Garages, bus depots and security posts need to see the underside of a vehicle without lifting it or sending someone beneath. They need a small radio-controlled vehicle underbody inspection robot. An operator drives it under cars, buses and trains and looks at the pictures on a console. It must send a colour picture, a thermal picture, the distance to what it looks at, and a plan scan of its surroundings. Between axles there is no room to turn round, so it must also move straight sideways and turn on the spot.

Floors are wet, gritty and uneven, with drain covers and cable ramps. One person carries the robot from vehicle to vehicle, sometimes one-handed with extra equipment still on its back.

The maker is a small builder of professional robots with its own machine shop. Large housings have to come without moulds; only small parts used by the thousand can pay for one.

| Target | Value |
|---|---|
| Yearly volume | 150 |
| Length × width | at most 330 × 330 mm |
| Height | at most 115 mm |
| Mass, without payload | at most 4.5 kg |
| Payload on its back | 2.5 kg |
| One-handed lift, laden | 65 N |
| Speed on the level | at least 0.7 m/s |
| Slope, laden | at least 20° |
| Step | at least 12 mm |
| Camera view | level to at least 60° up |
| Plan scan | all round |
| Running time | 4 h at 16 W average |
| Battery, nominal | 22.2 V |
| Existing charger | 25.2 V, 3 A, 5.5 × 2.1 mm plug |
| Protection | IP53 |
| Radio reach, open ground | at least 80 m |

The designer's answer:

**What the floor and the hand ask for**

The pieces come to 4.1 kg, so the laden robot is 6.6 kg, or 65 N. On 20° it needs 65 × sin 20° = 22.2 N of push. At a wheel radius of 49 mm that is 22.2 × 0.049 / 4 = 0.27 N m per wheel. A speed of 0.7 m/s needs 136 rpm. The other load cases are a 12 mm step, a 65 N lift on one side, and a payload that sits behind the middle.

**Moving sideways in a low body**

Tracks or plain wheels can't move sideways. Four steered wheels can, but a wheel 98 across and 43 wide sweeps a circle of 107 mm when it turns. Two of those side by side leave 116 mm of the permitted width for the body, and they need four more motors. I choose fixed wheels with free rollers at 45°, in two hands that match on the diagonals. Run opposite ways on the two sides, they also turn the robot on the spot.

Twelve rollers go on each wheel. A 34.3 mm tread covers about 30.5° of the circle against a pitch of 30°, so the wheel always has a roller on the ground. The price is grip. The ground force acts along the roller, so a slope of 20° needs a friction of √2 × tan 20° = 0.51.

**Rollers by the thousand, wheels by the hundred**

The robots use 7,200 rollers a year, which pays for small moulds. Each has an acetal core, which is also its plain bearing, with a TPU tread moulded over it. It turns on a 3 × 45 stainless dowel between two washers, with 0.7 mm of float. The dowel is shut between blind holes whose floors are 46 mm apart, so it can't walk out even if its fit is loose.

The wheel sides have slanted lobes that would need complicated tools. They are sintered in PA12 as two halves and screwed together. Changing a roller means parting the halves.

**Motors half inside the wheels**

A 37 mm gearmotor with a 30:1 gearbox gives 0.6 N m rated, 1.4 N m peak and 160 rpm. It lies across the body with 11.5 mm of its gearbox inside the wheel. If it began at the wheel's inner face, the space between the rear motor covers' screw bosses would shrink from 90 to 67 mm, and the power board's standoffs, 68 mm apart, would run into the bosses.

Angled rollers push sideways as hard as they push forward. At peak torque that is 1.4 / 0.049 = 29 N, acting 49 mm below the axle. One double-row 12 × 21 × 7 bearing has to take this, with its centre 1.7 mm from the wheel's middle plane; its rating for the 1.4 N m is still to be checked. The hub is turned from 7075 and the motor housing from 6061. The housing's gearbox bore and bearing seat are cut in one chucking so that they line up.

**Four wheels on an uneven floor**

On rigid axles one wheel can lift, and this drive then loses its direction. Upright slides would take height that the body doesn't have. I use flat swinging arms, leading in front and trailing behind, which keep the axles parallel. Each is 50 mm long, with an 18 mm lever that works a damper lying along the flank. Unladen, a wheel can drop only 2.3 mm. One wheel on a 12 mm step asks 3 mm of the other diagonal, which then comes nearly off the ground, so the arms need more droop.

The spring has 1.8 mm wire, a 10.2 mm mean diameter and 4 coils, which gives 21.6 N/mm. At the wheel that is 21.6 × (18/50)² = 2.8 N/mm. The payload, 50 mm behind the middle, adds 9.2 N to each rear wheel and sinks it 3.3 mm, between 3 and 4 of the arm's 7 degrees. The rubber bumper is met at 5.5°.

The worst load I take is a laden robot on two wheels at peak torque. Its 32 N acts 33 mm outside the arm and the 29 N side push acts 49 mm below it, about 2.5 N m together. In the arm's 18 × 8 mm neck this gives a shear of about 9 MPa. Bending adds up to 15 MPa, together about 22 MPa against a fatigue strength of about 97 MPa, so 6061 is ample. The arm is milled, with the motor's seat and the pivot's in one set-up so that they are parallel. The pivot is a 10 mm stainless shaft in polymer bushes.

Drive torque also turns the arms. Unladen, an acceleration of 1.5 m/s² turns them by 0.6°, so the controller ramps the speed at that rate.

**Water where the motors swing**

An arm that moves through the body's side needs a slot, and IP53 doesn't allow an open one. A bellows round each arm would need a mould. Instead each motor swings inside a printed well, sealed by foam to shell and floor. Two foam wipers press on the arm's faces and on a round drum about its pivot, so the gap keeps its shape as the arm moves.

**A metal floor under a plastic shell**

The suspension, boards and battery stand on a milled 3 mm 6061 plate. It is also the heat sink for the two radio modules, of 4 W and 1 W. A metal shell would screen the antennas, and a moulded one doesn't pay at 150 a year. Shell and cover are therefore sintered PA12, with walls of 2.2 and 2.5 mm, and painted. The milled aluminium handles are screwed through the flanks.

Lifted by one handle, the robot hangs on its side and would drop a loose payload. Each shoulder of the shell therefore has a loop, printed in one with it, and a 20 mm webbing strap with a cam buckle runs round both loops and over the payload.

**Looking up from the nose**

The colour camera, thermal camera and range sensor share one milled case that tilts from 0 to 72°. The nose slopes back at 40° behind it to clear the view. A 60 g head with its weight 10 mm off the axis needs 0.006 N m; the micro servo is rated at 0.1 N m. The other side runs on a hollow trunnion in a ball bearing, and the head's leads pass through it.

The lidar is a bought, sealed unit with its own motor. It sits in the middle, in a square housing that stands 8.5 mm proud of the cover's pad and lifts the scan by 12 mm. Without that rise the wheel tops would stand above the scan and shade four sectors of 15 to 20° each.

**Energy, leads and service**

A 22.2 V, 3.5 Ah pack holds 78 Wh. The charger's plug enters at the tail.

Each motor's lead lies free for 40 mm, passes the arm's pivot in a duct, and is then sealed and tied. The cover's leads form one loom, with 230 mm between its ties, so the cover can lie beside the robot with its plugs in.

Assembly starts with the floor plate: gaskets, boards, battery tray, then the four corners with their wells and dampers. The finished shell comes down over them and is screwed from below. Its leads are plugged in through the hatch, the wheels go on, and the cover closes with two hooks and a thumb screw. The payload's strap is threaded last, and comes off before the cover opens. The battery comes out the same way.

**Check against the brief**

- Length and width: met, 300 × 289 mm over the wheels, of 330 × 330.
- Height: met, 112.6 of 115 mm at the lidar. A wheel at full bump reaches 104 mm.
- Mass: not shown yet. The pieces' 4.1 kg leave 0.4 kg for the wires and the boards' components, which have to be added up.
- Payload: to be tested. At rest on the level the rear arms stay off their bumpers. A strap that pulls each loop with 40 N at 45° presses the payload down with 2 × 40 × sin 45° = 57 N. At a friction of 0.3 above and below, that holds 2 × 0.3 × 57 = 34 N against the payload's 25 N. The upper loop then takes up to 65 N, which bends its 5 × 4 mm bar with 13 MPa. The friction and the pull on the nylon have to be tested with the robot on its side.
- One-handed lift: to be tested. Each handle screw sees about 97 N, but the nylon flank's flexing is unproven. The laden robot already weighs 65 N before its wires and the boards' components are counted, so it will come out slightly over the target and has to be weighed. The pieces must lose what these add, for instance by pockets in the floor plate.
- Speed: met, 160 rpm gives 0.82 m/s against 0.7.
- Slope: torque met, 0.27 against 0.6 N m, or 0.54 if the rear pair pulls alone. Grip on wet floors is to be tested.
- Step: to be tested. A laden rear wheel needs 19 N × 32 mm = 0.6 N m, within the peak.
- Camera view: met, 0 to 72° against 60°.
- Plan scan: missed with a payload, which hides part of the rear. Without one it is all round on the level: the middle of the scan is at 93.5 + 12 = 105.5 mm, 7.5 mm over the wheel tops, which costs headroom under low cars. That is only just over a wheel at full bump, so how much of the beam the wheel then cuts off has to be tested. Will the buyer accept the payload's shadow?
- Running time: shown only for a new, full pack, 78 / 16 = 4.9 h. The 4 h take 82% of it, so what the charging diode and ageing leave must be measured, and the pack replaced below 64 Wh.
- Battery and charger: voltage and plug met, 6 × 4.2 = 25.2 V and 5.5 × 2.1 mm, though the drop across the charging diode leaves the pack slightly short of full. Many 3.5 Ah cells don't allow 3 A, so the pack must be ordered with cells that do.
- IP53 and radio reach: to be tested. The arm wipers are the seals I trust least.

There is no brake. The drivers can short the motor windings, which slows rolling but doesn't hold the robot, and with the power off on a slope only gear friction would resist rolling. Brakes have no room behind the motors, as the front left well already stands 0.8 mm from the camera's servo. Instead four relays under the control board short the windings whenever the power goes, and the operator must lift the robot off a slope before switching it off. How fast it still creeps down 20° when laden has to be tested.

design.py (build123d, millimetres) builds the pieces and their assembly, and ends with product, the parts list, where each made piece names the folder of its shop programs. Its other words: bodies: what moves as one, the first standing still; joins: how the copies of a body hold; joints: a tree, each at 0 in the pose drawn; stops: copies that meet at the end of a range; loops: pins that close a linkage; rolls: how it runs on the floor; springs: their two ends; cables: drawn only; order: each copy with the way it comes from, and how far; show: about six seconds of the product at work; along: threaded on before the wire is fixed; carries: the load of its use; yearly: how many are made in a year; spec: the ratings, loads, sizes and flows of such a product; drives: what moves each axis; tools: tool points with their payload. Part 1 of 4:

FILE: design.py
"""Vehicle underbody inspection robot on four sprung mecanum wheels. The nose points to -y, the robot's left is +x."""
from functools import cache
from math import copysign, cos, radians, sin, sqrt, tan

from build123d import *


# ---- Axes
HEIGHT = 112.6
WHEEL_R, WHEEL_HALF, WHEEL_X, AXLE_Y = 49, 21.5, 123, 101
AXLE_Z = WHEEL_R
ARM_LENGTH, LEVER, DROOP, BUMP = 50, 18, 2.6, 7  # suspension
PIVOT_Y = AXLE_Y - ARM_LENGTH
TILT_Y, TILT_Z, TILT_POSE, TILT_RANGE = -114, 49, 33, 72
LIDAR_Y = 1.5
CORNERS = {"front left": (1, -1), "front right": (-1, -1), "rear left": (1, 1), "rear right": (-1, 1)}
WHEEL_POSE = {1: 18, -1: 22}

# ---- Threads: pitch, tap drill, clearance hole
PITCH = {2: 0.4, 2.5: 0.45, 3: 0.5, 4: 0.7}
TAP_DRILL = {2: 1.6, 3: 2.5, 4: 3.3}
CLEAR = {2: 2.4, 2.5: 2.9, 3: 3.4, 4: 4.5}
SINK_M3 = 2.24 * 3  # countersink for ISO 10642
PILOT = {2.2: 1.7, 2.9: 2.3}  # tapping screws in PA12
PRESS, SEAT_FIT, JOURNAL_FIT = 0.02, 0.008, 0.006  # interference of dowels, of a bearing's outer ring (M6) and of its inner ring (k5)
LEAD_IN = 0.3

# ---- Shell
SIDE, NOSE, NOSE_R, CORNER_R, WALL = 97.5, -142, 480, 24, 2.2
TAIL = 136
BOTTOM, DECK, EAVE, FENDER = 24, 83, 75, 79
DECK_OUTLINE = (84.5, -71, 36, 130, 0.7)  # half width, front, length of the front corners, rear, their fullness
EAVE_OUTLINE = (100.5, -260, 200, 142, 1.3)
ROOF_FLAT = 50
FENDER_TOP, FENDER_FOOT = (87, 46, 8), (62, 76, 24)  # inner edge, length and corner of the flat, and of its ramp
RECESS_HALF, RECESS_TOP, RECESS_BACK, RECESS_SLOPE = 27, -72, -92.5, 40
RECESS_FLARE = [(-60, 70, 47), (-131, 66, 43), (-142, 58.8, 53)]  # y, foot of the bevel, half width at FLARE_Z
FLARE_Z, RIM_BLEND, EDGE_BLEND, CHEEK_BLEND = 86, 1.5, 1.2, 3
CHIN_Y, CHIN_Z, CHIN_BLEND = -132, 32.5, 4
DRAINS, DRAIN_D = [(u * 20, RECESS_BACK - 6) for u in (1, -1)], 4  # in the floor of the camera's recess
ARCH_X, ARCH_W, ARCH_TOP, ARCH_R = 84.5, 51, 77.2, 9
FLANK_PAD = (82, 30, 1)  # length, height and rise of the plate behind each handle
LOOP_X, LOOP_Y, LOOP_L, LOOP_BAR = (89, 94), 43, (30, 22), (83.5, 87.5)  # loops for the payload's strap: length outside and inside; bottom and top of the bar
FLANK_SEAMS, SEAM = (30, 73.5), (128, 0.8, 0.5)  # heights; length, width and depth
HATCH_W, HATCH_Y, HATCH_R = 124, (-40, 110), 12  # hatch under the cover, over the battery and the sockets
SHELL_SCREWS = [(s * x, y) for s in (1, -1) for x, y in ((60, -130), (90.5, -15), (90.5, 15), (60, 127.5))]
BOSS_D, BOSS_H = 8, 9
STRIP, STRIP_X, FRONT_STRIP_Y, REAR_STRIP_Y, STRIP_SEAT = (4.6, 38, 0.8), 93, -99, 97, 0.4
TAIL_Z, METER, JACK_X, ANTENNA_X = 64, (33, 13, 12), 28, 55  # fittings of the tail
JACK_THREAD = 8  # 5.5 x 2.1 barrel socket, M8 x 1
TETHER_L, TETHER_STUD, CAP_TAB = 16, 3, (8, 8)  # the socket cap's strap and stud, and its tab's width and rise

# ---- Lamps
PANEL_OUTLINE = [(31.5, 28, 3), (89.5, 28, 2), (89.5, 74, 2), (48, 74, 4), (31.5, 56.5, 4)]  # x, z, corner radius
PANEL_SEAT, PANEL_RISE, PANEL_GAP = 1.2, 0.4, 0.7
CORNER_RECESS = [(45, 36, 0.5), (87.5, 36, 1.5), (87.5, 65, 1.5), (77.5, 65, 1.5), (77.5, 37.5, 1.5), (45, 37.5, 0.5)]  # it runs on under the lamp as a groove
LAMP_X, LAMP_Z = 60.5, 50.5
LAMP_BOX, LAMP_SCREW, LAMP_PILOT = (35, 22, 6), 14.5, 5.4  # width, height and depth
BEZEL, BEZEL_TOP, WINDOW, LAMP_THROAT = (26.5, 21), 1.4, (20, 14, 1), (15, 5)
LAMP_LED, LED_PITCH = (3.5, 2.8, 0.8), 4.8  # 2835 package
LAMP_BOARD, LAMP_SOCKET = (39, 16), (-4.8, 4)
INDICATOR_X, INDICATOR_Z, INDICATOR, INDICATOR_STEM = 37.8, 42, (8.5, 22, 4.5), 6
INDICATOR_RIM, INDICATOR_R = (1.2, 0.8), 1.5  # width and height of the panel's rim; the lens's edge
STEM_L, LED_HOLE = 4, (3.1, 4.5)  # for a 3 mm LED

# ---- Cover
COVER_HALF, COVER_FRONT, COVER_REAR, COVER_EDGE, COVER_TOP, COVER_BEVEL = 77, -63, 127, 86, 91.5, 5.5
COVER_FRONT_R, COVER_REAR_R, COVER_CORNER, COVER_WALL = 210, 520, 20, 2.5
WING_ROOT, WING_TIP, WING_CREASE, WING_SLOPE = 60, 69, 70.5, 15.5
CHANNEL_HALF, CHANNEL_Y, CHANNEL_Z = 35.5, 4, 87.5
PAD_HALF, PAD_REAR, PAD_TOP, SLOPE_RUN = 27, 79, 91, 2.7
BUTTON_Y, BUTTON_SEAT, BUTTON_THREAD = 98, 0.6, 16  # 16 mm panel button, M16 x 1
LATCH_Y, KNOB_D, KNOB_H, NOTCH_R, LUG_T = -63, 12.5, 6.5, 11.5, 2.6
LATCH_BOSS, LATCH_INSERT, LATCH_HOLE = (11, 10), (5, 6), 7.5  # diameter and length of each; the hole is blind, as it lies outside the gasket
GASKET_W, GASKET_T, GASKET_GROOVE, GASKET_OFFSET = 4, 3, 2, 1.5  # soft foam, 10 kPa when squeezed by a third
HOOK_X, HOOK_W, HOOK_REACH = 38, 14, 3.5
LOOM_START, LOOM_END, LOOM_TURN = (26, 30), 46, (-36, 19)  # the loom's two ties, and the x and radius of the turn in which it is stowed
LIDAR_D, LIDAR_BASE, LIDAR_NECK, LIDAR_HOLE, LIDAR_Z = 35, 38.6, 34, 36.4, 78
LIDAR_CAP_T = 1
LIDAR_ROOF, LIDAR_HOUSE = CHANNEL_Z + 12, (LIDAR_BASE + 1 + 2 * COVER_WALL, 7, 1.5)  # top of the housing that lifts the scan over the wheels; its width, corner radius and bevel
LIDAR_COLLAR, SEAL_LEAD_IN, SEAL_BLENDS = (2.5, 1.6), 20, (0.3, 2)  # wall and depth of the collar under the hole; its cone, rounded at both ends, eases the greased O-ring in
LIDAR_MOUTH = LIDAR_HOLE + 2 * LIDAR_COLLAR[1] * tan(radians(SEAL_LEAD_IN))
LIDAR_GROOVE, LIDAR_LIP = 2, 0.7  # the O-ring's groove in the lidar's neck, and the land over it
LIDAR_SCREWS = [(-14, -14), (14, -14), (0, 15)]
BRACKET, BRACKET_SCREWS = (60, 40, 1.5), [(x, y) for x in (-25, 25) for y in (-12, 12)]

# ---- Handles
HANDLE_X, HANDLE_Z, HANDLE_L, HANDLE_H, HANDLE_BAR, HANDLE_LEG, HANDLE_WEB = 122, 50, 74, 15, 7, 9, 2
HANDLE_BEVEL = 0.8
HANDLE_REACH = HANDLE_X - SIDE - FLANK_PAD[2]
HANDLE_SCREW, HANDLE_THREAD = (HANDLE_L - HANDLE_LEG) / 2, 10

# ---- Wheels: z runs outward from the wheel's middle plane
ROLLERS, ROLLER_ANGLE, ROLLER_CIRCLE = 12, 45, 41.6
TREAD_L, TREAD_END_R, CORE_L, CORE_R, CORE_END_R = 34.3, 5.7, 35.3, 4.3, 2.9
PIN_D, PIN_L, CORE_BORE = 3, 45, 3.1  # a plain dowel to ISO 2338, whose length is over its ends, shut in between two blind holes
PIN_SEAT, PIN_FLATS, PIN_SOCKET, PIN_FLOAT = 3.3, 2.9, 3.2, 1  # the outer half's flats hold it while the wheel is built; it slips into the inner
SOCKET_FLARE, TWIST_LEAD = (1.1, 0.1), 265  # the inner half goes on with a twist of this lead, for which its sockets flare on their unloaded side
THRUST_WASHER, WASHER_SEAT = (3.2, 6, 0.5), 6.6  # ISO 7092 M3
LOBE_START, LOBE_R, OUTER_LOBE, INNER_LOBE = 18, 5.2, 10, 6.5
PIN_MOUTH, PIN_FLOOR = LOBE_START + THRUST_WASHER[2], (PIN_L + PIN_FLOAT) / 2
RIM = [(47.4, 6), (47.4, 15.4), (46.5, 18), (44, 19.4)]  # outline over the lobes, 1.5 inside the rollers'; its shoulder walls in the pins' ends
DRUM_R, OPENING_R, SPLIT_Z, WEB_T = 33.2, 29, 9, 3
OUTER_DISC = [(DRUM_R, SPLIT_Z), (36, 12.5), (38.5, 16.5), (42, 18.5)]
INNER_DISC = [(DRUM_R, 11), (36, 16.5), (38, 19)]
REGISTER_R, WHEEL_SCREW_R, PEG_D, PEG_SLOT = 17, 26, 4, 1.6  # the peg's slot ends the twist
CAP_R, CAP_RIM, CAP_T = 23, 2, 2
HUB_PILOT, HUB_SCREW_R = 12, 9.5

# ---- Wheel drive, along the same z
WHEEL_BEARING = (12, 21, 7)  # sealed double-row 3801: bore, outside, width
TILT_BEARING = (10, 15, 4)  # sealed 6700
MOTOR_FACE, GEARBOX, MOTOR_CAN, ENCODER = -10, (37, 22), (35, 24), (33, 11)  # diameter and length of each
MOTOR_BOSS, SHAFT_D, SHAFT_FLAT, SHAFT_L, MOTOR_CIRCLE = (12, 6), 6, 5.5, 21, 31  # face of a 37 mm gearmotor: boss, D-shaft, M3 holes on a circle
SPACER_L, SPACER_BORE = 8.2, 19.2  # the circlip's lugs need 19 by DIN 471
BEARING_Z = MOTOR_FACE + SPACER_L
LIP_Z, LIP_T, LIP_BORE = BEARING_Z + WHEEL_BEARING[2], 0.8, 18
HUB_FLANGE_R, HUB_BACK, HUB_FACE, HUB_SHOULDER, HUB_END = 12.5, 6.4, 12.5, 14.6, MOTOR_FACE + MOTOR_BOSS[1] + 0.3
SET_SCREW_Z = (HUB_BACK + HUB_FACE) / 2
CAP_Z = HUB_FACE + WEB_T
CIRCLIP = {12: (11.5, 1, 1.7, 3.3), 10: (9.6, 1, 1.8, 3.3)}  # DIN 471: groove, thickness, width, height of the lugs
FLANGE_D, FLANGE_T, TUBE_D, NOSE_D, SPIGOT_D, SPIGOT_L, HOUSING_FLOOR = 55, 3, 40.6, 25, 39.2, 2, 3
GEARBOX_BORE, WHEEL_SEAT = GEARBOX[0] + 0.1, WHEEL_BEARING[1] - SEAT_FIT

# ---- Suspension
ARM_X, ARM_T, ARM_HEAD, ARM_HEAD_R, PIVOT_BOSS = 90, 8, (45, 34), 21.2, 9
ARM_FACE = ARM_X + ARM_T / 2 - WHEEL_X
ARM_SCREW = (19, 13.5)
ARM_SCREWS = [(u * ARM_SCREW[0], v * ARM_SCREW[1]) for u in (1, -1) for v in (1, -1)]
HEAD_CORNER = ARM_HEAD[0] / 2 - ARM_SCREW[0]
EYE_R, INNER_R = 4.5, 3.5
ARM_DRUM, DRUM_END = LEVER + EYE_R, 60  # a sector about the pivot, down to this angle, which squeezes the wipers alike over the whole swing
TOUCH, TOE, HEEL, HEEL_GAP = 5.5, 29.3, (12, 15.8), 0.5  # at this angle the foot's sole lies flat on its bumper; 1.9 degrees on, the heel meets the floor
BLOCK, BLOCK_X = (20, 32, 32.5), 74  # width, length and height; its middle
BLOCK_HOLE = (4.5, 12)
BLOCK_SCREWS, BLOCK_DOWELS = ([(u * BLOCK_HOLE[0], way * u * BLOCK_HOLE[1]) for u in (1, -1)] for way in (1, -1))
BLOCK_THREAD, DOWEL_D, DOWEL_L, DOWEL_HOLE, DOWEL_SLIP, DOWEL_OUT = 7, 3, 8, 6, 3.1, 2.8
PIVOT_D, PIVOT_BUSH, PIVOT_FLANGE = 10, (12, 9), (18, 1)  # flanged plain bush 10 x 12 x 9
COLLAR, PIVOT_SHIM, PIVOT_FLOAT = (14, 1), (16, 0.5), 0.1
PIVOT_BORE, DOWEL_BORE = PIVOT_BUSH[0] - PRESS, DOWEL_D - PRESS
DAMPER_X, DAMPER_L, DAMPER_SEATS, DAMPER_BODY = 79, 45, (14, 36), (8, 27)  # seats from the fixed eye
DAMPER_EYE, DAMPER_NECK = (7, 5, 4), 1.9  # outside, bore, width; it passes the 7.19 core of the preload ring's M8 x 0.75
DAMPER_Y, DAMPER_Z = PIVOT_Y - DAMPER_L, AXLE_Z + LEVER
DAMPER_FLOOR = 8  # bottom of the rod's bore
SPRING_D, SPRING_WIRE, SPRING_COILS, SPRING_FREE = 12, 1.8, 4, 22.9
SPRING_L = DAMPER_SEATS[1] - DAMPER_SEATS[0]
BUSH_D, EYE_PLAY, EYE_WASHER = 7, 0.2, (3.2, 7, 0.5)  # ISO 7089 M3
BUSH_FOOT = ARM_X - ARM_T / 2 - DAMPER_X - (DAMPER_EYE[2] + EYE_PLAY) / 2
BUSH_L = BUSH_FOOT + DAMPER_EYE[2] + EYE_PLAY
POST_W, POST_SCREW, POST_WINDOW = 21, 5.5, (10, 20, 23)
BUMPER_D, DROOP_STOP_D, BUMPER_H, BUMPER_STEM, BUMPER_REACH = 10, 7, 3.6, 3, 25
BUMPERS = [(u * (ARM_X - 1), v * (PIVOT_Y - BUMPER_REACH)) for u, v in CORNERS.values()]
DROOP_STOPS = [(u * ARM_X, v * (AXLE_Y - ARM_SCREW[0])) for u, v in CORNERS.values()]

# ---- Motor wells, which shut the wheel arches off from the electrics; sizes of the rear left corner
WELL_X, WELL_FAR, WELL_WALL = 53.2, 122, 1.6
WELL_SCREWS = [(WELL_X - 4, AXLE_Y + v * 13) for v in (1, -1)]
SEAL_Y, SEAL_SPAN, SEAL_T, SEAL_W, SEAL_GAP = 100, 54, 4, 3, 2  # the seal's seat in the shell: middle and span; its foam, free and squeezed
SEAL_DRAFT = 2  # its far leg leans by this much, so that the shell wedges it as it comes down
SEAL_X, SEAL_NEAR, WELL_TOP = ARCH_X - SEAL_T, SEAL_Y - SEAL_SPAN / 2, ARCH_TOP - SEAL_GAP
WIPER_T = 6  # two foam halves round the arm, which meet at the pivot's height
WIPER_GROOVE, WIPER_RAMP = 0.6, (1.2, 6)  # their groove in the flank; depth and height of its lead-in
WIPER_BACK, WIPER_RIB = SEAL_X - 0.5, 2.4  # a rib of the well backs the inner leg: its face and thickness
WIPER_INNER, WIPER_OUTER = (1.1, 1.9), (0.7, 0.3)  # each leg's oversize at its backing and at the arm: 9 in 6, and 2.9 in 1.9
WIPER_NOTCH, WIPER_OVER = 13.2, 1.9  # depth of the notch, which presses on the arm's drum; oversize at the end
WIPER_Y = SEAL_NEAR - WIPER_T / 2
MOTOR_LEAD, LEAD_GRIP, LEAD_X = 3.6, 0.6, 58.5  # it leaves the encoder's cap toward the pivot, and lies free in a duct until it has passed it
DUCT_W, DUCT_H = 7, (15, 10)  # inside; height at the well, toward which it drains, and at the seal. The motor's plug passes through it endwise
DUCT_X, DUCT_BEND, DUCT_END = 53.6, PIVOT_Y + 6, PIVOT_Y - 6.5
TIE, TIE_HEAD, BUNDLE = (2.5, 1), 4, 3.6  # a cable tie's width and thickness, its head, and the height of what it holds
BRIDGE, BRIDGE_SLOT = (5, 2, 8), (3.4, 2)  # the bar that a tie goes round: width, thickness and length; the slot behind it
LOOM_DROP = BUNDLE / 2 + BRIDGE[1] + BRIDGE_SLOT[1]
TIE_Y = DUCT_END - SEAL_T - 0.5 - BRIDGE[2] / 2
STRIP_HOLE, STRIP_WAY, STRIP_LEAD = 4.4, (3.4, 3.2), STRIP[1] / 2 - 3  # a strip's two-pole SH plug, 3 x 2.8, passes them
STRIP_WIRE = (87.5, 75.3)  # x and z of the front strip's way through the arch's wall
STRIP_BRIDGE, STRIP_CORE, SEALANT_L = DECK + GASKET_GROOVE + 1, 0.8, 4  # floor of the rear strip's way over the gasket; sealant plugs each way

# ---- Chassis and electrics
FLOOR_T, FLOOR_GAP, FLOOR_NOTCH = 3, 0.3, 88
FLOOR = BOTTOM + FLOOR_T
FLOOR_GASKET, FOOT_D, FOOT_H = (3, 1.5), 6, 1  # the gaskets' width and thickness; each boss has a foot that sets their squeeze
SOLE, WIPER_LAND = FLOOR + FOOT_H, 2 * AXLE_Z - FLOOR
POST_H = DAMPER_Z + EYE_R - FLOOR
BOARD_T, STANDOFF_H = 1.6, 10
BOARD_Z = FLOOR + STANDOFF_H
CONTROL_BOARD, CONTROL_Y, POWER_BOARD, POWER_Y, BOARD_EDGE = (102, 96), -34, (76, 40), 108, 4
RELAY, RELAYS = (10, 6, 5.7), [(x, -20) for x in (-30, -10, 10, 30)]  # under the control board, one for each motor
CONTROL_SOCKETS = {"front left": (45, -4), "front right": (-45, -4), "rear left": (45, 24), "rear right": (-45, 24),  # all lie under the hatch
                   "front right strip": (-23, 6), "right lamp": (-14, 6), "right indicator": (-5, 6),
                   "front left strip": (23, 6), "left lamp": (14, 6), "left indicator": (5, 6),
                   "range": (-12, 18), "servo": (12, 18), "thermal": (-20, 29), "lidar": (0, 29), "video": (20, 29),
                   "power": (-37, 41), "rear right strip": (-11, 42), "pairing lamp": (0, 42), "rear left strip": (11, 42)}
POWER_SOCKETS = {"battery": (20, -2), "control": (-24, -4), "button": (-10, -14), "meter": (-10, -3), "charge": (31.5, 1)}
BATTERY, BATTERY_Y, BATTERY_PAD = (72, 58, 39), 53, 3
TRAY_BASE, TRAY_T, TRAY_R, TRAY_SIDE, TRAY_LIP = (72, 56), 1.5, 1.5, (44, 26), (50, 12)  # sides and lips: length and height
TRAY_NUTS, CLINCH_HOLE = [(x, y) for x in (-26, 26) for y in (-18, 18)], 4.2
STRAP_W, STRAP_T, STRAP_SLOT_Z, STRAP_LAP = 20, 1.2, 18, 44
RADIO_X, VIDEO, THERMAL_RADIO, RADIO_EDGE, RADIO_THREAD = 67.5, (56, 32, 12), (44, 30, 10), 4, 5  # they lie on the floor plate, which is their heat sink
THERMAL_AERIAL = (-36, -52)  # under the roof

# ---- Camera head: origin on the tilt axis, y up the face, z along the view
CASE, CASE_R, CASE_FRONT, CASE_BACK, CASE_WALL, CASE_BEVEL, BACK_T = (32, 36), 3, 10, -7, 2.5, 0.8, 3
LENS_Y, HOOD_SEAT, HOOD_BASE, HOOD_D, HOOD_L, HOOD_BORE, HOOD_MOUTH = -6.3, 17, (21.5, 3), 19.5, 9, 14.4, 16.6
LENS_THREAD, LENS_BARREL, HOOD_SEAL_Z = 12, 14, 2  # M12 lens
SENSORS, SENSOR_WINDOW, SENSOR_HOLE, SENSOR_BODY = [(-7, 10.5), (7, 10.5)], (12.4, 1), 9, 11
RANGE_WINDOW = (10.4, 0.7)  # it lies a step deeper than the thermal camera's
SENSOR_LENGTHS = (9, 6)
RANGE_DEPTH = SENSOR_WINDOW[1] + RANGE_WINDOW[1]
CASE_GROOVE = (7.5, 0.6)  # place and depth of the V along each side
CAMERA_BOARD, CAMERA_LEDGE, CAMERA_SCREWS = (23, 18, 1.2), -3, [(-9.4, -12), (9.4, -12)]
CASE_SCREWS, CASE_THREAD, POCKET_R = [(x, y) for x in (-13.4, 13.4) for y in (-15.2, 15.2)], 4, 2.6
TRUNNION_SEAT, TRUNNION_BORE, TRUNNION_COLLAR, TRUNNION_IN, TILT_LIP = 10, 8, 11.2, 4, 0.7  # a six-pole SH plug, 7 x 2.8, passes the bore
HEAD_LEAD, HEAD_LEAD_R, BUSH_HEAD = 1.6, 1.7, 4  # three leads on a circle, in a bush that lines the trunnion
HORN_D, HORN_T, HORN_L, HORN_SCREW, HORN_THREAD, HORN_PILOT = 15, 1.5, 6, 5.5, 5, 5
SERVO, SERVO_OFFSET, SERVO_EARS, SERVO_SEAT, SPLINE = (22.8, 12.2, 24), 5.3, 27.8, 5, (4.8, 20)  # micro servo with 20-tooth spline
SERVO_WALL = 1.2
CUP_D, CUP_L, CUP_FLANGE, CUP_LIP, CUP_FLOAT = 18, 5, (30, 2), 13.6, 0.3  # the tilt bearing floats in its cup
CUP_SCREWS = [(u * 12.5, 0) for u in (1, -1)]
SERVO_X = RECESS_HALF + SERVO_WALL + SERVO_SEAT + 0.2

UP = (Align.CENTER, Align.CENTER, Align.MIN)
DOWN = (Align.CENTER, Align.CENTER, Align.MAX)


# ---- Features that many pieces share
def at(origin, z, x):
    return Location(Plane(origin, x_dir=x, z_dir=z))


def rounded(points):
    """An outline through (x, y, corner radius)."""
    with BuildSketch() as s:
        with BuildLine():
            Polyline(*[p[:2] for p in points], close=True)
        make_face()
        for x, y, r in points:
            if r:
                fillet(s.vertices().sort_by_distance((x, y, 0))[0], r)
    return s.sketch


def both_sides(points):
    return points + [(-x, *rest) for x, *rest in points[::-1]]


def outline(points, plane=Plane.XZ):
    """A straight-sided section; on Plane.XZ the points are the radius and z of a turned piece."""
    with BuildSketch(plane) as s:
        with BuildLine():
            Polyline(*points, close=True)
        make_face()
    return s.sketch


def oblong(width, length, r, centre=(0, 0), z=0):
    with BuildSketch(Plane.XY.offset(z)) as s:
        with Locations(centre):
            RectangleRounded(width, length, r) if 2 * r < min(width, length) else SlotOverall(max(width, length), 2 * r, rotation=90 * (length > width))
    return s.sketch


def sharp_corners(sketch):
    edges = sketch.edges()
    ends = [(e @ t, e % t) for e in edges for t in (0, 1)]
    return [v for v in sketch.vertices() for a, b in [[way for p, way in ends if (p - Vector(v)).length < 1e-4]] if abs(a.dot(b)) < 0.9999]


def groove(d, width, z):
    """The section of a turned groove, down to diameter d, whose upper wall is at z."""
    return outline([(d / 2, z), (d, z), (d, z - width), (d / 2, z - width)])


def bore(d, depth):
    """A hole from the current locations downward."""
    Cylinder(d / 2, depth, align=DOWN, mode=Mode.SUBTRACT)


def mouths(part, *diameters):
    return [e for e in part.edges().filter_by(GeomType.CIRCLE) if e.is_closed and any(abs(2 * e.radius - d) < 0.001 for d in diameters)]


def tapped(d, thread):
    """A blind thread, with the tap drill's hole beyond it."""
    bore(d, thread)
    bore(TAP_DRILL[d], thread + 4 * PITCH[d])


def round_places(r, count, start=0):
    return [(r * cos(radians(start + 360 * k / count)), r * sin(radians(start + 360 * k / count))) for k in range(count)]


def corner_holes(size, edge=BOARD_EDGE):
    return [(u * (size[0] / 2 - edge), v * (size[1] / 2 - edge)) for u in (1, -1) for v in (1, -1)]


def nose_y(x):
    return NOSE + NOSE_R - sqrt(NOSE_R**2 - x**2)


def on_nose(x, z):
    """A place on the curved nose, with z pointing out of it."""
    return at((x, nose_y(x), z), (x, nose_y(x) - NOSE - NOSE_R, 0), (NOSE + NOSE_R - nose_y(x), x, 0))


def on_tail(x):
    return at((x, TAIL, TAIL_Z), (0, 1, 0), (-1, 0, 0))


def on_duct(u, v, y):
    """A place on a motor's lead, with y pointing up."""
    return at((u * DUCT_X, v * y, AXLE_Z), (0, -1, 0), (1, 0, 0))


def tie_bridge(depth=LOOM_DROP):
    """What a cable tie holds leads on. They run along z, and the wall that it stands on lies at this depth under them."""
    with BuildPart() as p:
        with Locations((0, -BUNDLE / 2)):
            Box(BRIDGE[0], depth - BUNDLE / 2, BRIDGE[2], align=(Align.CENTER, Align.MAX, Align.CENTER))
        with Locations((0, -BUNDLE / 2 - BRIDGE[1])):
            Box(BRIDGE[0], BRIDGE_SLOT[1], BRIDGE_SLOT[0], align=(Align.CENTER, Align.MAX, Align.CENTER), mode=Mode.SUBTRACT)
    return p.part


# the loom of the cover's leads is tied under the cover and beside the hatch
COVER_TIE = at((*LOOM_START, CHANNEL_Z - COVER_WALL - LOOM_DROP), (-1, 0, 0), (0, 1, 0))
SHELL_TIE = at((HATCH_W / 2 + BRIDGE[0] / 2 + 0.5, LOOM_END, DECK - WALL - LOOM_DROP), (0, -1, 0), (-1, 0, 0))


def on_wing(side):
    return Pos(side * STRIP_X, REAR_STRIP_Y, COVER_TOP - (STRIP_X - WING_CREASE) * tan(radians(WING_SLOPE))) * Rot(0, side * WING_SLOPE, 0)


# ---- Shell and cover
def plan(inset=0, z=0):
    with BuildSketch(Plane.XY.offset(z)) as s:
        with Locations((0, TAIL - inset)):
            Rectangle(2 * (SIDE - inset), TAIL - NOSE + 10, align=(Align.CENTER, Align.MAX))
        with Locations((0, NOSE + NOSE_R)):
            Circle(NOSE_R - inset, mode=Mode.INTERSECT)
        fillet(s.vertices(), CORNER_R - inset)
    return s.sketch


def roof_outline(sizes, z, inset):
    half, front, corner, rear, fullness = sizes
    half, rear, r = half - inset / 4, rear - inset / 2, sizes[0] - 68
    with BuildSketch(Plane.XY.offset(z - inset)) as s:
        with BuildLine():
            for side in (1, -1):
                Bezier((side * ROOF_FLAT, front), (side * half, front), (side * half, front + corner), weights=[1, fullness, 1])
                Line((side * half, front + corner), (side * half, rear - r))
                RadiusArc((side * half, rear - r), (side * (half - r), rear), -side * r)
            Line((-ROOF_FLAT, front), (ROOF_FLAT, front))
            Line((r - half, rear), (half - r, rear))
        make_face()
    return s.sketch


def nose_recess(grow=0):
    """The well of the camera head, with its bevelled cheeks and the slope that clears the upward view."""
    half, slope, top = RECESS_HALF + grow, tan(radians(RECESS_SLOPE)), DECK - 1.3 * grow
    back = RECESS_BACK + grow
    with BuildPart() as p:
        loft([outline(both_sides([(half, 15), (half, foot - grow / 2), (wide + 1.5 * grow, FLARE_Z)]), Plane.XZ.offset(-y))
              for y, foot, wide in RECESS_FLARE], ruled=True)
        side = [(NOSE - 5, 10), (back, 10), (back, top + (back - RECESS_TOP) * slope), (RECESS_TOP + 10, top + 10 * slope), (NOSE - 5, top + 10 * slope)]
        extrude(outline(side, Plane.YZ), SIDE, both=True, mode=Mode.INTERSECT)
    return p.part


def on_recess_rim(edge):
    box, middle = edge.bounding_box(), edge.center()
    return abs(middle.X) < ROOF_FLAT - 2 and middle.Y > NOSE + 4 and box.max.Y < RECESS_TOP + 0.5 and box.min.Z > FENDER - 1


def on_cheek_edge(edge):
    return abs(abs(edge.center().X) - RECESS_HALF) < 0.2 and edge.center().Y < NOSE + 2 and edge.bounding_box().size.Z > 20


def chin_blends():
    """The hollow corners between the chin and the cheeks."""
    with BuildSketch(Plane.XY.offset(BOTTOM)) as s:
        with Locations((0, CHIN_Y - CHIN_BLEND)):
            Rectangle(2 * RECESS_HALF + WALL, CHIN_BLEND + 1, align=(Align.CENTER, Align.MIN))
        with Locations((0, CHIN_Y)):
            RectangleRounded(2 * RECESS_HALF, 4 * CHIN_BLEND, CHIN_BLEND, align=(Align.CENTER, Align.MAX), mode=Mode.SUBTRACT)
    return s.sketch


def fenders_and_haunches():
    """The flats over the front wheels, and the deck's spread under the cover's wings."""
    with BuildPart() as p:
        for side in (1, -1):
            loft([oblong(60, length, r, (side * (x + 30), FRONT_STRIP_Y), z) for (x, length, r), z in ((FENDER_FOOT, EAVE - 1), (FENDER_TOP, FENDER))], ruled=True)
        extrude(cover_outline(-0.5, EAVE - 2), DECK - EAVE + 2)
        extrude(plan(0.2, BOTTOM), DECK, mode=Mode.INTERSECT)
    return p.part


@cache
def hull(inset):
    """The outer body of the shell or, with an inset, the room in it."""
    with BuildPart() as p:
        loft([roof_outline(EAVE_OUTLINE, 20, inset), roof_outline(EAVE_OUTLINE, EAVE, inset), roof_outline(DECK_OUTLINE, DECK, inset)], ruled=True)
        extrude(plan(inset, BOTTOM - inset), DECK, mode=Mode.INTERSECT)
        if not inset:
            fillet([e for e in p.edges() if e.bounding_box().size.Z < 10 and e.bounding_box().max.Z < DECK - 0.1], EDGE_BLEND)
            add(fenders_and_haunches())
        add(nose_recess(inset), mode=Mode.SUBTRACT)
        if not inset:
            fillet([e for e in p.edges() if on_cheek_edge(e)], CHEEK_BLEND)
            fillet([e for e in p.edges() if on_recess_rim(e)], RIM_BLEND)
    return p.part


def room():
    """The inside of the shell, less the lands over and beyond each motor well."""
    near, far = SEAL_NEAR - WIPER_T, SEAL_Y + SEAL_SPAN / 2
    land = [(near, WIPER_LAND), (far - 1, WIPER_LAND), (far - 1, 0), (-NOSE, 0), (-NOSE, DECK), (near, DECK)]
    with BuildPart() as p:
        add(hull(WALL))
        for u, v in CORNERS.values():
            extrude(outline([(v * y, z) for y, z in land], Plane.YZ.offset(u * WIPER_BACK)), 20, dir=(u, 0, 0), mode=Mode.SUBTRACT)
    return p.part


def seal_seat(inset=0):
    """The arch round a motor well's rim; the origin lies on the floor gasket, under its middle, and x points away from the pivot."""
    half, top, r = SEAL_SPAN / 2 - inset, ARCH_TOP - SOLE - inset, ARCH_R - inset
    return rounded([(half + SEAL_DRAFT, 0, 0), (half, top, r), (-half, top, r), (-half, 0, 0)])


def on_seal(u, v):
    """The middle plane of a well's seal."""
    return at((u * (SEAL_X + SEAL_T / 2), v * SEAL_Y, SOLE), (v, 0, 0), (0, v, 0))


def floor_outline(gap=FLOOR_GAP, z=0):
    with BuildSketch(Plane.XY.offset(z)) as s:
        add(plan(WALL + gap))
        with Locations((0, RECESS_BACK + WALL + gap)):
            RectangleRounded(2 * (RECESS_HALF + WALL + gap), 70, 3 + gap, align=(Align.CENTER, Align.MAX), mode=Mode.SUBTRACT)
    return s.sketch


def floor_band(outer, inner):
    """A band between two insets of the floor's outline, along nose, recess and tail."""
    with BuildSketch() as s:
        add(floor_outline(outer))
        add(floor_outline(inner), mode=Mode.SUBTRACT)
        Rectangle(2 * ARCH_X - 0.4, -2 * NOSE, mode=Mode.INTERSECT)
    return s.sketch


def feet(places):
    """A foot and an insert's hole under each boss."""
    with Locations(*[Pos(x, y, FLOOR) * Rot(180, 0, 0) for x, y in places]):
        Cylinder(FOOT_D / 2, FOOT_H, align=DOWN)
        bore(4, 7)


def hatch(grow=0, z=0):
    return oblong(HATCH_W + 2 * grow, HATCH_Y[1] - HATCH_Y[0] + 2 * grow, HATCH_R + grow, (0, sum(HATCH_Y) / 2), z)


def panel_skin(points, outer, inner, grow=0):
    """A patch of the nose's wall between two insets, with this outline as seen from the front."""
    with BuildPart() as p:
        extrude(plan(outer, BOTTOM), DECK - BOTTOM)
        extrude(plan(inner, BOTTOM), DECK - BOTTOM, mode=Mode.SUBTRACT)
        with BuildSketch(Plane.XZ.offset(AXLE_Y)):
            add(rounded(points))
            if grow:
                offset(amount=grow)
        extrude(amount=50, mode=Mode.INTERSECT)
    return p.part


def strap_loop(side):
    """A bar over the shell's shoulder, for the payload's strap."""
    near, far = LOOP_X
    roots = [DECK - (x - DECK_OUTLINE[0]) / 2 - WALL / 2 for x in LOOP_X]  # within the wall, as the shoulder falls by 1 in 2
    section = [(side * near, roots[0], 0), (side * far, roots[1], 0), (side * far, LOOP_BAR[1], 1), (side * near, LOOP_BAR[1], 1)]
    with BuildPart() as p:
        extrude(Plane.XZ.offset(-LOOP_Y) * rounded(section), LOOP_L[0] / 2, both=True)
        with Locations((side * (near + far) / 2, LOOP_Y, LOOP_BAR[0])):
            Box(20, LOOP_L[1], 20, align=DOWN, mode=Mode.SUBTRACT)
    return p.part


@cache
def make_shell():
    servo = at((SERVO_X, TILT_Y + SERVO_OFFSET, TILT_Z), (1, 0, 0), (0, 1, 0))
    cup = at((-RECESS_HALF - TILT_LIP - CUP_L, TILT_Y, TILT_Z), (-1, 0, 0), (0, 1, 0))
    with BuildPart() as p:
        add(hull(0))
        add(room(), mode=Mode.SUBTRACT)
        with Locations((0, CHIN_Y, BOTTOM)):
            for length, height in ((WALL, CHIN_Z - BOTTOM), (RECESS_BACK - CHIN_Y + 1, WALL)):
                Box(2 * RECESS_HALF + WALL, length, height, align=(Align.CENTER, Align.MIN, Align.MIN))
        extrude(chin_blends(), CHIN_Z - BOTTOM)
        with Locations(*[(x, y, BOTTOM + WALL) for x, y in DRAINS]):
            bore(DRAIN_D, WALL)
        # bosses for the floor plate and the thumb screw, seats of the servo and the tilt bearing
        for x, y in SHELL_SCREWS:
            way = (x / abs(x), 0) if abs(y) < AXLE_Y else (0, y / abs(y))
            extrude(oblong(BOSS_D + 2 * abs(way[0]), BOSS_D + 3 * abs(way[1]), 2, (x + way[0], y + 1.5 * way[1]), FLOOR), BOSS_H)
        with Locations((0, LATCH_Y, DECK - 1)):
            Cylinder(LATCH_BOSS[0] / 2, LATCH_BOSS[1] - 1, align=DOWN)
        with Locations(servo):
            Box(SERVO_EARS + 7, SERVO[1] + 6, SERVO_SEAT, align=DOWN)
            Box(SERVO[0] + 0.4, SERVO[1] + 0.4, SERVO_SEAT + 0.2, align=DOWN, mode=Mode.SUBTRACT)
            with GridLocations(SERVO_EARS, 1, 2, 1):
                bore(PILOT[2.2], SERVO_SEAT + 0.2)
            with Locations((-SERVO_OFFSET, 0)):
                bore(SERVO[1], SERVO_SEAT + 2)
        extrude(cup * oblong(CUP_FLANGE[0] + 2, CUP_D + 6, 8), -CUP_L)
        with Locations(cup):
            bore(CUP_D + 0.6, CUP_L + TILT_LIP)
            with Locations(*CUP_SCREWS):
                bore(PILOT[2.2], CUP_L)
        # the sole that stands on the floor gaskets
        extrude(Plane.XY.offset(SOLE) * floor_band(-0.5, FLOOR_GAP + FLOOR_GASKET[0]), 2, dir=(0, 0, 1))
        extrude(floor_outline(0, SOLE), -10, mode=Mode.SUBTRACT)
        with Locations((0, 0, SOLE)):
            Box(2 * SIDE + 2, 2 * FLOOR_NOTCH, 10, align=DOWN, mode=Mode.SUBTRACT)
        feet(SHELL_SCREWS)
        with Locations((0, LATCH_Y, DECK)):
            bore(LATCH_INSERT[0], LATCH_HOLE)
        extrude(hatch(0, DECK), -WALL - 1, mode=Mode.SUBTRACT)
        add(SHELL_TIE * tie_bridge())
        for side in (1, -1):
            # wheel arches with the seats of their seals, the flank's seams, and the plate behind the handle
            for end in (1, -1):
                arch = Plane.YZ.offset(side * ARCH_X) * oblong(ARCH_W, 70, ARCH_R, (end * AXLE_Y, ARCH_TOP - 35))
                extrude(arch, side * 20, mode=Mode.SUBTRACT)
                extrude(Pos(side * (SEAL_T / 2 + 0.3)) * on_seal(side, end) * seal_seat(), SEAL_T + 2.3, dir=(-side, 0, 0), mode=Mode.SUBTRACT)
                steps = ((WIPER_RAMP[0], SOLE), (WIPER_GROOVE, SOLE + WIPER_RAMP[1]), (WIPER_GROOVE, WIPER_LAND))
                loft([oblong(2 * depth, WIPER_T + 2 * depth - 0.8, 0.2, (side * (SIDE - WALL), end * WIPER_Y), z) for depth, z in steps], ruled=True, mode=Mode.SUBTRACT)
            with Locations(*[(side * SIDE, 0, z) for z in FLANK_SEAMS]):
                Box(2 * SEAM[2], *SEAM[:2], mode=Mode.SUBTRACT)
            flank = at((side * (SIDE + FLANK_PAD[2]), 0, HANDLE_Z), (side, 0, 0), (0, 1, 0))
            loft([flank * oblong(FLANK_PAD[0] + 2 * d, FLANK_PAD[1] + 2 * d, 3 + d, z=-d) for d in (0, FLANK_PAD[2] + 0.5)])
            with Locations(flank * Pos(HANDLE_SCREW, 0), flank * Pos(-HANDLE_SCREW, 0)):
                bore(CLEAR[4], 5)
            add(strap_loop(side))
            # headlamp, indicator and marker strip
            seat = panel_skin(PANEL_OUTLINE, -1, PANEL_SEAT, PANEL_GAP)
            with Locations(on_nose(side * LAMP_X, LAMP_Z) * Pos(0, 0, -LAMP_BOX[2])):
                Box(LAMP_BOX[0] + 0.6, LAMP_BOX[1] + 0.6, LAMP_BOX[2] + 1, align=UP, mode=Mode.SUBTRACT)
            add(seat if side > 0 else seat.mirror(Plane.YZ), mode=Mode.SUBTRACT)
            with Locations(on_nose(side * INDICATOR_X, INDICATOR_Z)):
                bore(INDICATOR_STEM + 0.6, 8)
            extrude(oblong(STRIP[0] + 0.4, STRIP[1] + 0.4, STRIP[0] / 2 + 0.2, (side * STRIP_X, FRONT_STRIP_Y), FENDER - STRIP_SEAT), 2, mode=Mode.SUBTRACT)
            with Locations((side * STRIP_X, FRONT_STRIP_Y + STRIP_LEAD, FENDER)):
                bore(STRIP_HOLE, 4)
            with Locations((side * STRIP_WIRE[0], WIPER_T - SEAL_NEAR + 1, STRIP_WIRE[1])):
                Box(STRIP_WAY[0], 16, STRIP_WAY[1], align=(Align.CENTER, Align.MAX, Align.CENTER), mode=Mode.SUBTRACT)
        # meter, charge socket with the stud of its cap, and pairing lamp
        with Locations(on_tail(0)):
            Box(METER[0] + 0.4, METER[1] + 0.4, 4, align=DOWN, mode=Mode.SUBTRACT)
        with Locations(on_tail(JACK_X)):
            bore(JACK_THREAD + 0.3, 4)
            with Locations((0, -TETHER_L)):
                bore(TETHER_STUD, 4)
        with Locations(on_tail(-JACK_X)):
            bore(5.2, 4)
    return p.part


def cover_outline(inset=0, z=0):
    half, wing, shift = COVER_HALF - inset, SIDE - inset / 5, 0.65 * inset
    with BuildSketch(Plane.XY.offset(z)) as s:
        add(outline(both_sides([(half, COVER_FRONT - 5), (half, WING_ROOT + shift), (wing, WING_TIP + 1.3 * inset), (wing, COVER_REAR + 5)]), Plane.XY))
        with Locations((0, COVER_FRONT + COVER_FRONT_R)):
            Circle(COVER_FRONT_R - inset, mode=Mode.INTERSECT)
        with Locations((0, COVER_REAR - COVER_REAR_R)):
            Circle(COVER_REAR_R - inset, mode=Mode.INTERSECT)
        rows = s.vertices().group_by(Axis.Y)
        for corners, r in zip(rows, (COVER_CORNER - inset, 14 + inset, 4, 6)):
            fillet([s.vertices().sort_by_distance(Vector(c))[0] for c in corners], r)
    return s.sketch


def channel(half, z):
    return oblong(2 * half, 200 + 2 * half, half, (0, CHANNEL_Y + 100), z)


def pad(inset, z):
    return oblong(2 * (PAD_HALF - inset), PAD_REAR - LIDAR_Y + PAD_HALF - 2 * inset, PAD_HALF - inset, (0, (PAD_REAR + LIDAR_Y - PAD_HALF) / 2), z)


def lidar_house(inset, z):
    width, r = LIDAR_HOUSE[:2]
    return oblong(width - 2 * inset, width - 2 * inset, r - inset, (0, LIDAR_Y), z)


@cache
def make_cover():
    under = CHANNEL_Z - COVER_WALL
    with BuildPart() as p:
        loft([cover_outline(0, DECK), cover_outline(0, COVER_EDGE), cover_outline(COVER_BEVEL, COVER_TOP)], ruled=True)
        for side in (1, -1):
            with Locations(on_wing(side)):
                Box(60, 400, 10, align=UP, mode=Mode.SUBTRACT)
            extrude(on_wing(side) * oblong(STRIP[0] + 0.4, STRIP[1] + 0.4, STRIP[0] / 2 + 0.2, z=-STRIP_SEAT), 2, mode=Mode.SUBTRACT)
        loft([channel(CHANNEL_HALF - SLOPE_RUN, CHANNEL_Z), channel(CHANNEL_HALF + SLOPE_RUN, 2 * COVER_TOP - CHANNEL_Z)], mode=Mode.SUBTRACT)
        loft([pad(0, CHANNEL_Z), pad(SLOPE_RUN, PAD_TOP)])
        bevel = LIDAR_HOUSE[2]
        loft([lidar_house(0, under), lidar_house(0, LIDAR_ROOF - bevel), lidar_house(bevel, LIDAR_ROOF)], ruled=True)
        with Locations((0, LIDAR_Y, LIDAR_ROOF)):
            bore(LIDAR_HOLE, 6)
        with Locations((0, BUTTON_Y, CHANNEL_Z - BUTTON_SEAT)):
            Cone(11, 12.5, 1, align=UP, mode=Mode.SUBTRACT)
            bore(BUTTON_THREAD + 0.3, 6)
        with Locations((0, LATCH_Y, DECK)):
            Cylinder(KNOB_D / 2 + 0.3, LUG_T, align=UP)
        loft([oblong(2 * r, 2 * r + 20, r, (0, LATCH_Y - 8), z) for r, z in ((NOTCH_R - 2.5, DECK + LUG_T), (NOTCH_R + 0.4, COVER_TOP + 1))], mode=Mode.SUBTRACT)
        with Locations((0, LATCH_Y, DECK + LUG_T)):
            bore(CLEAR[4], 4)
        # the hollow underside with its gasket groove, the lidar's collar and bosses, the loom's bridge, hooks and wire ways
        extrude(hatch(0, DECK), under - DECK, mode=Mode.SUBTRACT)
        with BuildSketch(Plane.XY.offset(under)):
            add(hatch())
            add(channel(CHANNEL_HALF + COVER_WALL, 0), mode=Mode.SUBTRACT)
        extrude(amount=COVER_TOP - CHANNEL_Z, mode=Mode.SUBTRACT)
        extrude(oblong(36, 44, 18, (0, 50), under), PAD_TOP - CHANNEL_Z, mode=Mode.SUBTRACT)
        with BuildSketch(Plane.XY.offset(DECK)):
            add(hatch(GASKET_OFFSET + GASKET_W + 0.3))
            add(hatch(GASKET_OFFSET - 0.3), mode=Mode.SUBTRACT)
        extrude(amount=GASKET_GROOVE, mode=Mode.SUBTRACT)
        extrude(lidar_house(COVER_WALL, under), LIDAR_ROOF - COVER_WALL - under, mode=Mode.SUBTRACT)
        with Locations((0, LIDAR_Y, LIDAR_ROOF - COVER_WALL)):
            Cylinder(LIDAR_HOLE / 2 + LIDAR_COLLAR[0], LIDAR_COLLAR[1], align=DOWN)
            Cone(LIDAR_MOUTH / 2, LIDAR_HOLE / 2, LIDAR_COLLAR[1], align=DOWN, mode=Mode.SUBTRACT)
        for d, r in zip((LIDAR_MOUTH, LIDAR_HOLE), SEAL_BLENDS):
            fillet(ShapeList(mouths(p, d)).sort_by(Axis.Z)[0], r)
        with Locations(*[Pos(x, LIDAR_Y + y, LIDAR_Z) * Rot(180, 0, 0) for x, y in BRACKET_SCREWS]):
            Cylinder(BOSS_D / 2, under - LIDAR_Z, align=DOWN)
            bore(4, 7)
        add(COVER_TIE * tie_bridge())
        y, z = HATCH_Y[1] - 0.3, DECK - WALL
        hook = [(y - 4, under + 1), (y - 4, z - 3), (y + HOOK_REACH, z - 3), (y + HOOK_REACH, z - 0.8), (y + 1.5, z), (y, z), (y, under + 1)]
        for side in (1, -1):
            extrude(outline(hook, Plane.YZ.offset(side * (HOOK_X - HOOK_W / 2))), HOOK_W / 2, both=True)
            end, start = side * (STRIP_X + 1.2), side * (HATCH_W / 2 - 2)
            crease, roof = side * WING_CREASE, STRIP_BRIDGE + STRIP_WAY[1]
            way = [(end, DECK), (end, DECK + 1.4), (crease, roof), (start, roof), (start, STRIP_BRIDGE), (crease, STRIP_BRIDGE), (crease, DECK)]
            extrude(outline(way, Plane.XZ.offset(STRIP_LEAD - REAR_STRIP_Y)), STRIP_WAY[0] / 2, both=True, mode=Mode.SUBTRACT)
            with Locations((side * STRIP_X, REAR_STRIP_Y - STRIP_LEAD, COVER_TOP)):
                bore(STRIP_HOLE, 10)
    return p.part


def gasket_outline():
    with BuildSketch() as s:
        add(hatch(GASKET_OFFSET + GASKET_W))
        add(hatch(GASKET_OFFSET), mode=Mode.SUBTRACT)
    return s.sketch


def make_cover_gasket():
    with BuildPart() as p:
        extrude(gasket_outline(), GASKET_T)
    return p.part


THUMB_THREAD, THUMB_RELIEF, THUMB_TOP, THUMB_CROSS = LUG_T + 6, (3, 1.6), 0.8, (7, 1.5, 1)
THUMB_SHANK = [(1.5, -THUMB_THREAD), (2, 0.5 - THUMB_THREAD), (2, 0), (KNOB_D / 2 - 0.3, 0), (KNOB_D / 2, 0.3)]


def make_thumb_screw():
    with BuildPart() as p:
        revolve(outline([(0, -THUMB_THREAD), *THUMB_SHANK, (KNOB_D / 2, KNOB_H - THUMB_TOP), (KNOB_D / 2 - THUMB_TOP, KNOB_H), (0, KNOB_H)]), Axis.Z)
        revolve(groove(*THUMB_RELIEF, 0), Axis.Z, mode=Mode.SUBTRACT)
        for size in (THUMB_CROSS[:2], THUMB_CROSS[1::-1]):
            extrude(oblong(*size, THUMB_CROSS[1] / 2, z=KNOB_H), -THUMB_CROSS[2], mode=Mode.SUBTRACT)
    return p.part


def make_lidar_bracket():
    with BuildPart() as p:
        with BuildSketch():
            RectangleRounded(*BRACKET[:2], 5)
            with Locations(*BRACKET_SCREWS):
                Circle(CLEAR[3] / 2, mode=Mode.SUBTRACT)
            with Locations(*LIDAR_SCREWS):
                Circle(CLEAR[2.5] / 2, mode=Mode.SUBTRACT)
            Circle(8, mode=Mode.SUBTRACT)
        extrude(amount=BRACKET[2])
    return p.part


def handle_outline():
    """The feet stand on y = 0."""
    return rounded(both_sides([(HANDLE_L / 2, HANDLE_REACH, 6), (HANDLE_L / 2, 0, 1)]))


def handle_pocket(z=HANDLE_WEB, grow=0):
    """The hollow for the fingers, open toward the shell."""
    return oblong(HANDLE_L - 2 * (HANDLE_LEG - grow), 2 * (HANDLE_REACH - HANDLE_BAR + grow), 5.5 + grow, z=z)


def make_handle():
    with BuildPart() as p:
        extrude(handle_outline(), HANDLE_H, dir=(0, 0, 1))
        chamfer(p.edges().filter_by(Plane.XY), HANDLE_BEVEL)
        extrude(handle_pocket(), HANDLE_H, mode=Mode.SUBTRACT)
        loft([handle_pocket(HANDLE_H - HANDLE_BEVEL), handle_pocket(HANDLE_H, HANDLE_BEVEL)], mode=Mode.SUBTRACT)
        with Locations(*[at((u * HANDLE_SCREW, 0, HANDLE_H / 2), (0, -1, 0), (1, 0, 0)) for u in (1, -1)]):
            tapped(4, HANDLE_THREAD)
    return p.part


# ---- Lamps
WINDOW_Z = BEZEL_TOP - WINDOW[2]

@cache
def make_left_lamp_panel():
    lamp, indicator = on_nose(LAMP_X, LAMP_Z), on_nose(INDICATOR_X, INDICATOR_Z)
    seat, rim = ([size + 2 * grow for size in INDICATOR[:2]] for grow in (0.2, 0.2 + INDICATOR_RIM[0]))
    with BuildPart() as p:
        add(panel_skin(PANEL_OUTLINE, -PANEL_RISE, PANEL_SEAT))
        add(panel_skin(CORNER_RECESS, -1, 0.2), mode=Mode.SUBTRACT)
        with Locations(lamp * Pos(0, 0, -LAMP_BOX[2])):
            Box(*LAMP_BOX[:2], LAMP_BOX[2] - 0.8, align=UP)
        # the bezel, the window's seat, and the funnel down to the LEDs
        loft([lamp * oblong(BEZEL[0] - 2 * z, BEZEL[1] - 2 * z, 3.5 - z, z=z) for z in (0, BEZEL_TOP)])
        extrude(lamp * oblong(WINDOW[0] + 0.2, WINDOW[1] + 0.2, 1.6, z=WINDOW_Z), 3, mode=Mode.SUBTRACT)
        loft([lamp * oblong(WINDOW[0] - 2, WINDOW[1] - 2, 1, z=WINDOW_Z), lamp * oblong(*LAMP_THROAT, 1, z=-LAMP_BOX[2])], mode=Mode.SUBTRACT)
        with Locations(*[lamp * Pos(u * LAMP_SCREW, 0, -LAMP_BOX[2]) * Rot(180, 0, 0) for u in (1, -1)]):
            bore(PILOT[2.2], LAMP_PILOT)
        extrude(indicator * oblong(*rim, rim[0] / 2), PANEL_RISE + INDICATOR_RIM[1])
        extrude(indicator * oblong(*seat, seat[0] / 2, z=PANEL_RISE), 2, mode=Mode.SUBTRACT)
        with Locations(indicator * Pos(0, 0, 1)):
            bore(INDICATOR_STEM + 0.2, 4)
    return p.part


def make_right_lamp_panel():
    with BuildPart() as p:
        add(mirror(make_left_lamp_panel(), Plane.YZ, mode=Mode.PRIVATE))
    return p.part


def make_lamp_window():
    with BuildPart() as p:
        extrude(oblong(*WINDOW[:2], 1.5), WINDOW[2])
    return p.part


def indicator_outline():
    return oblong(*INDICATOR[:2], INDICATOR[0] / 2)


def make_indicator_lens():
    with BuildPart() as p:
        extrude(indicator_outline(), INDICATOR[2])
        fillet(p.faces().sort_by(Axis.Z)[-1].edges(), INDICATOR_R)
        Cylinder(INDICATOR_STEM / 2, STEM_L, align=DOWN)
        with Locations(Pos(0, 0, -STEM_L) * Rot(180, 0, 0)):
            bore(*LED_HOLE)
    return p.part


# ---- Wheels
def roller_place(k, hand):
    """The roller's axis is z; x points away from the axle."""
    return Rot(0, 0, 360 * k / ROLLERS) * Pos(ROLLER_CIRCLE, 0, 0) * Rot(-hand * ROLLER_ANGLE, 0, 0)


def roller_lobe(length):
    """The lobe that holds one roller's end."""
    place = roller_place(0, 1)
    with BuildPart() as lobe:
        extrude(place * oblong(22, 2 * LOBE_R, LOBE_R, (LOBE_R - 11, 0), LOBE_START), length)
        with BuildSketch(Plane(place * Pos(0, 0, LOBE_START + length))):
            add(oblong(22, 2 * LOBE_R, LOBE_R, (LOBE_R - 11, 0)))
            split(bisect_by=Plane.XZ, keep=Keep.BOTTOM)
        revolve(axis=Axis.X.located(place * Pos(0, 0, LOBE_START + length)), revolution_arc=180)
    return lobe.part


def pin_seat(z):
    """Three flats that the pin crushes. Even at its tightest the hole is as long round as the pin, and doesn't stretch the lobe."""
    with BuildSketch(Plane.XY.offset(z)) as s:
        Circle(PIN_SEAT / 2)
        RegularPolygon(PIN_FLATS / 2, 3, major_radius=False, mode=Mode.INTERSECT)
    return s.sketch


def pin_socket(z, flare):
    return oblong(PIN_SOCKET + flare, PIN_SOCKET, PIN_SOCKET / 2, (flare / 2, 0), z)


def pin_hole(*sections):
    """A blind hole, with its lead-in and the seat of the thrust washer."""
    seat, mouth = WASHER_SEAT / 2, PIN_SEAT / 2 + LEAD_IN
    with BuildPart() as p:
        revolve(outline([(0, LOBE_START - 0.5), (seat, LOBE_START - 0.5), (seat, PIN_MOUTH), (mouth, PIN_MOUTH), (0, PIN_MOUTH + mouth)]), Axis.Z)
        loft(sections)
    return roller_place(0, 1) * p.part


def wheel_side(disc, hole_r, lobe_length, socket):
    """A dished side with its twelve lobes, right-handed and facing +z."""
    lobe = roller_lobe(lobe_length)
    with BuildPart() as p:
        revolve(outline([(hole_r, disc[0][1]), *disc, (disc[-1][0], WHEEL_HALF), (hole_r, WHEEL_HALF)]), Axis.Z)
        with PolarLocations(0, ROLLERS):
            add(lobe)
        with BuildSketch(Plane.XZ):
            with BuildLine():
                Polyline(RIM[1], RIM[0], (hole_r, RIM[0][1]), (hole_r, WHEEL_HALF), (hole_r + 1, WHEEL_HALF), RIM[3])
                ThreePointArc(*RIM[1:])
            make_face()
        revolve(axis=Axis.Z, mode=Mode.INTERSECT)
        with PolarLocations(0, ROLLERS):
            add(socket, mode=Mode.SUBTRACT)
    return p.part


WHEEL_SCREWS, HUB_SCREWS = round_places(WHEEL_SCREW_R, 4), round_places(HUB_SCREW_R, 4, 45)
PEG_ANGLE = 45
PEG = round_places(WHEEL_SCREW_R - 2, 1, PEG_ANGLE)[0]


@cache
def make_outer_half_rh():
    with BuildPart() as p:
        add(wheel_side(OUTER_DISC, CAP_R + 0.2, OUTER_LOBE, pin_hole(pin_seat(LOBE_START), pin_seat(PIN_FLOOR))))
        revolve(outline([(HUB_PILOT / 2 + 0.1, HUB_FACE), (HUB_FLANGE_R + 0.6, HUB_FACE), (HUB_FLANGE_R + 1.4, SPLIT_Z - 2),
                         (REGISTER_R - 0.5, SPLIT_Z - 2), (REGISTER_R - 0.1, SPLIT_Z - 1.6), (REGISTER_R - 0.1, SPLIT_Z),
                         (CAP_R + 1, SPLIT_Z), (CAP_R + 1, CAP_Z), (HUB_PILOT / 2 + 0.1, CAP_Z)]), Axis.Z)
        with Locations(*[(x, y, CAP_Z) for x, y in HUB_SCREWS]):
            bore(CLEAR[3], WEB_T)
        with Locations(*[Pos(x, y, SPLIT_Z) * Rot(180, 0, 0) for x, y in WHEEL_SCREWS]):
            bore(PILOT[2.9], 7.5)
        with Locations((*PEG, SPLIT_Z)):
            Cone(PEG_D / 2 - 0.4, PEG_D / 2 - 0.1, 2.5, align=DOWN)
    return p.part


@cache
def make_inner_half_rh():
    socket = pin_hole(pin_socket(LOBE_START, SOCKET_FLARE[0]), pin_socket(PIN_FLOOR, SOCKET_FLARE[1]))
    with BuildPart() as p:
        add(wheel_side(INNER_DISC, OPENING_R, INNER_LOBE, socket), rotation=(180, 0, 0))
        revolve(outline([(OPENING_R, -INNER_DISC[0][1]), (DRUM_R, -INNER_DISC[0][1]), (DRUM_R, SPLIT_Z),
                         (REGISTER_R, SPLIT_Z), (REGISTER_R, SPLIT_Z - WEB_T), (OPENING_R, SPLIT_Z - WEB_T)]), Axis.Z)
        with Locations(*[(x, y, SPLIT_Z) for x, y in WHEEL_SCREWS]):
            bore(3.2, WEB_T)
        slot = Pos(*PEG) * Rot(0, 0, PEG_ANGLE) * oblong(PEG_D, PEG_D + PEG_SLOT, PEG_D / 2, (0, PEG_SLOT / 2), SPLIT_Z)
        extrude(slot, -WEB_T, mode=Mode.SUBTRACT)
    return p.part


def make_outer_half_lh():
    with BuildPart() as p:
        add(mirror(make_outer_half_rh(), Plane.XZ, mode=Mode.PRIVATE))
    return p.part


def make_inner_half_lh():
    with BuildPart() as p:
        add(mirror(make_inner_half_rh(), Plane.XZ, mode=Mode.PRIVATE))
    return p.part


def core_profile(bore_r=CORE_BORE / 2):
    half = CORE_L / 2
    return [(bore_r, -half), (CORE_END_R, -half), (CORE_R, 0), (CORE_END_R, half), (bore_r, half)]


@cache
def make_roller_core():  # 0.7 of float between the thrust washers, and 0.5 proud of the tread at each end
    with BuildPart() as p:
        revolve(outline(core_profile()), Axis.Z)
    return p.part


def barrel():
    """Half section of a roller: the twelve together have a round outline."""
    with BuildSketch(Plane.XZ) as s:
        with BuildLine():
            ThreePointArc((TREAD_END_R, -TREAD_L / 2), (WHEEL_R - ROLLER_CIRCLE, 0), (TREAD_END_R, TREAD_L / 2))
            Polyline((TREAD_END_R, TREAD_L / 2), (0, TREAD_L / 2), (0, -TREAD_L / 2), (TREAD_END_R, -TREAD_L / 2))
        make_face()
    return s.sketch


@cache
def make_roller_tread():
    with BuildPart() as p:
        revolve(barrel(), Axis.Z)
        revolve(outline(core_profile(0)), Axis.Z, mode=Mode.SUBTRACT)
    return p.part


CAP_H = WHEEL_HALF - CAP_Z
CAP_OUTSIDE = [(CAP_R - 0.3, 0), (CAP_R, 0.3), (CAP_R, CAP_H - 0.3), (CAP_R - 0.3, CAP_H)]
CAP_INSIDE = [(CAP_R - CAP_RIM + 0.4, CAP_H), (CAP_R - CAP_RIM - 0.6, CAP_T), (HUB_PILOT / 2 + 0.1, CAP_T), (HUB_PILOT / 2 + 0.1, 0)]


def make_hub_cap():
    with BuildPart() as p:
        revolve(outline(CAP_OUTSIDE + CAP_INSIDE), Axis.Z)
        with Locations(*HUB_SCREWS):
            Hole(CLEAR[3] / 2)
    return p.part
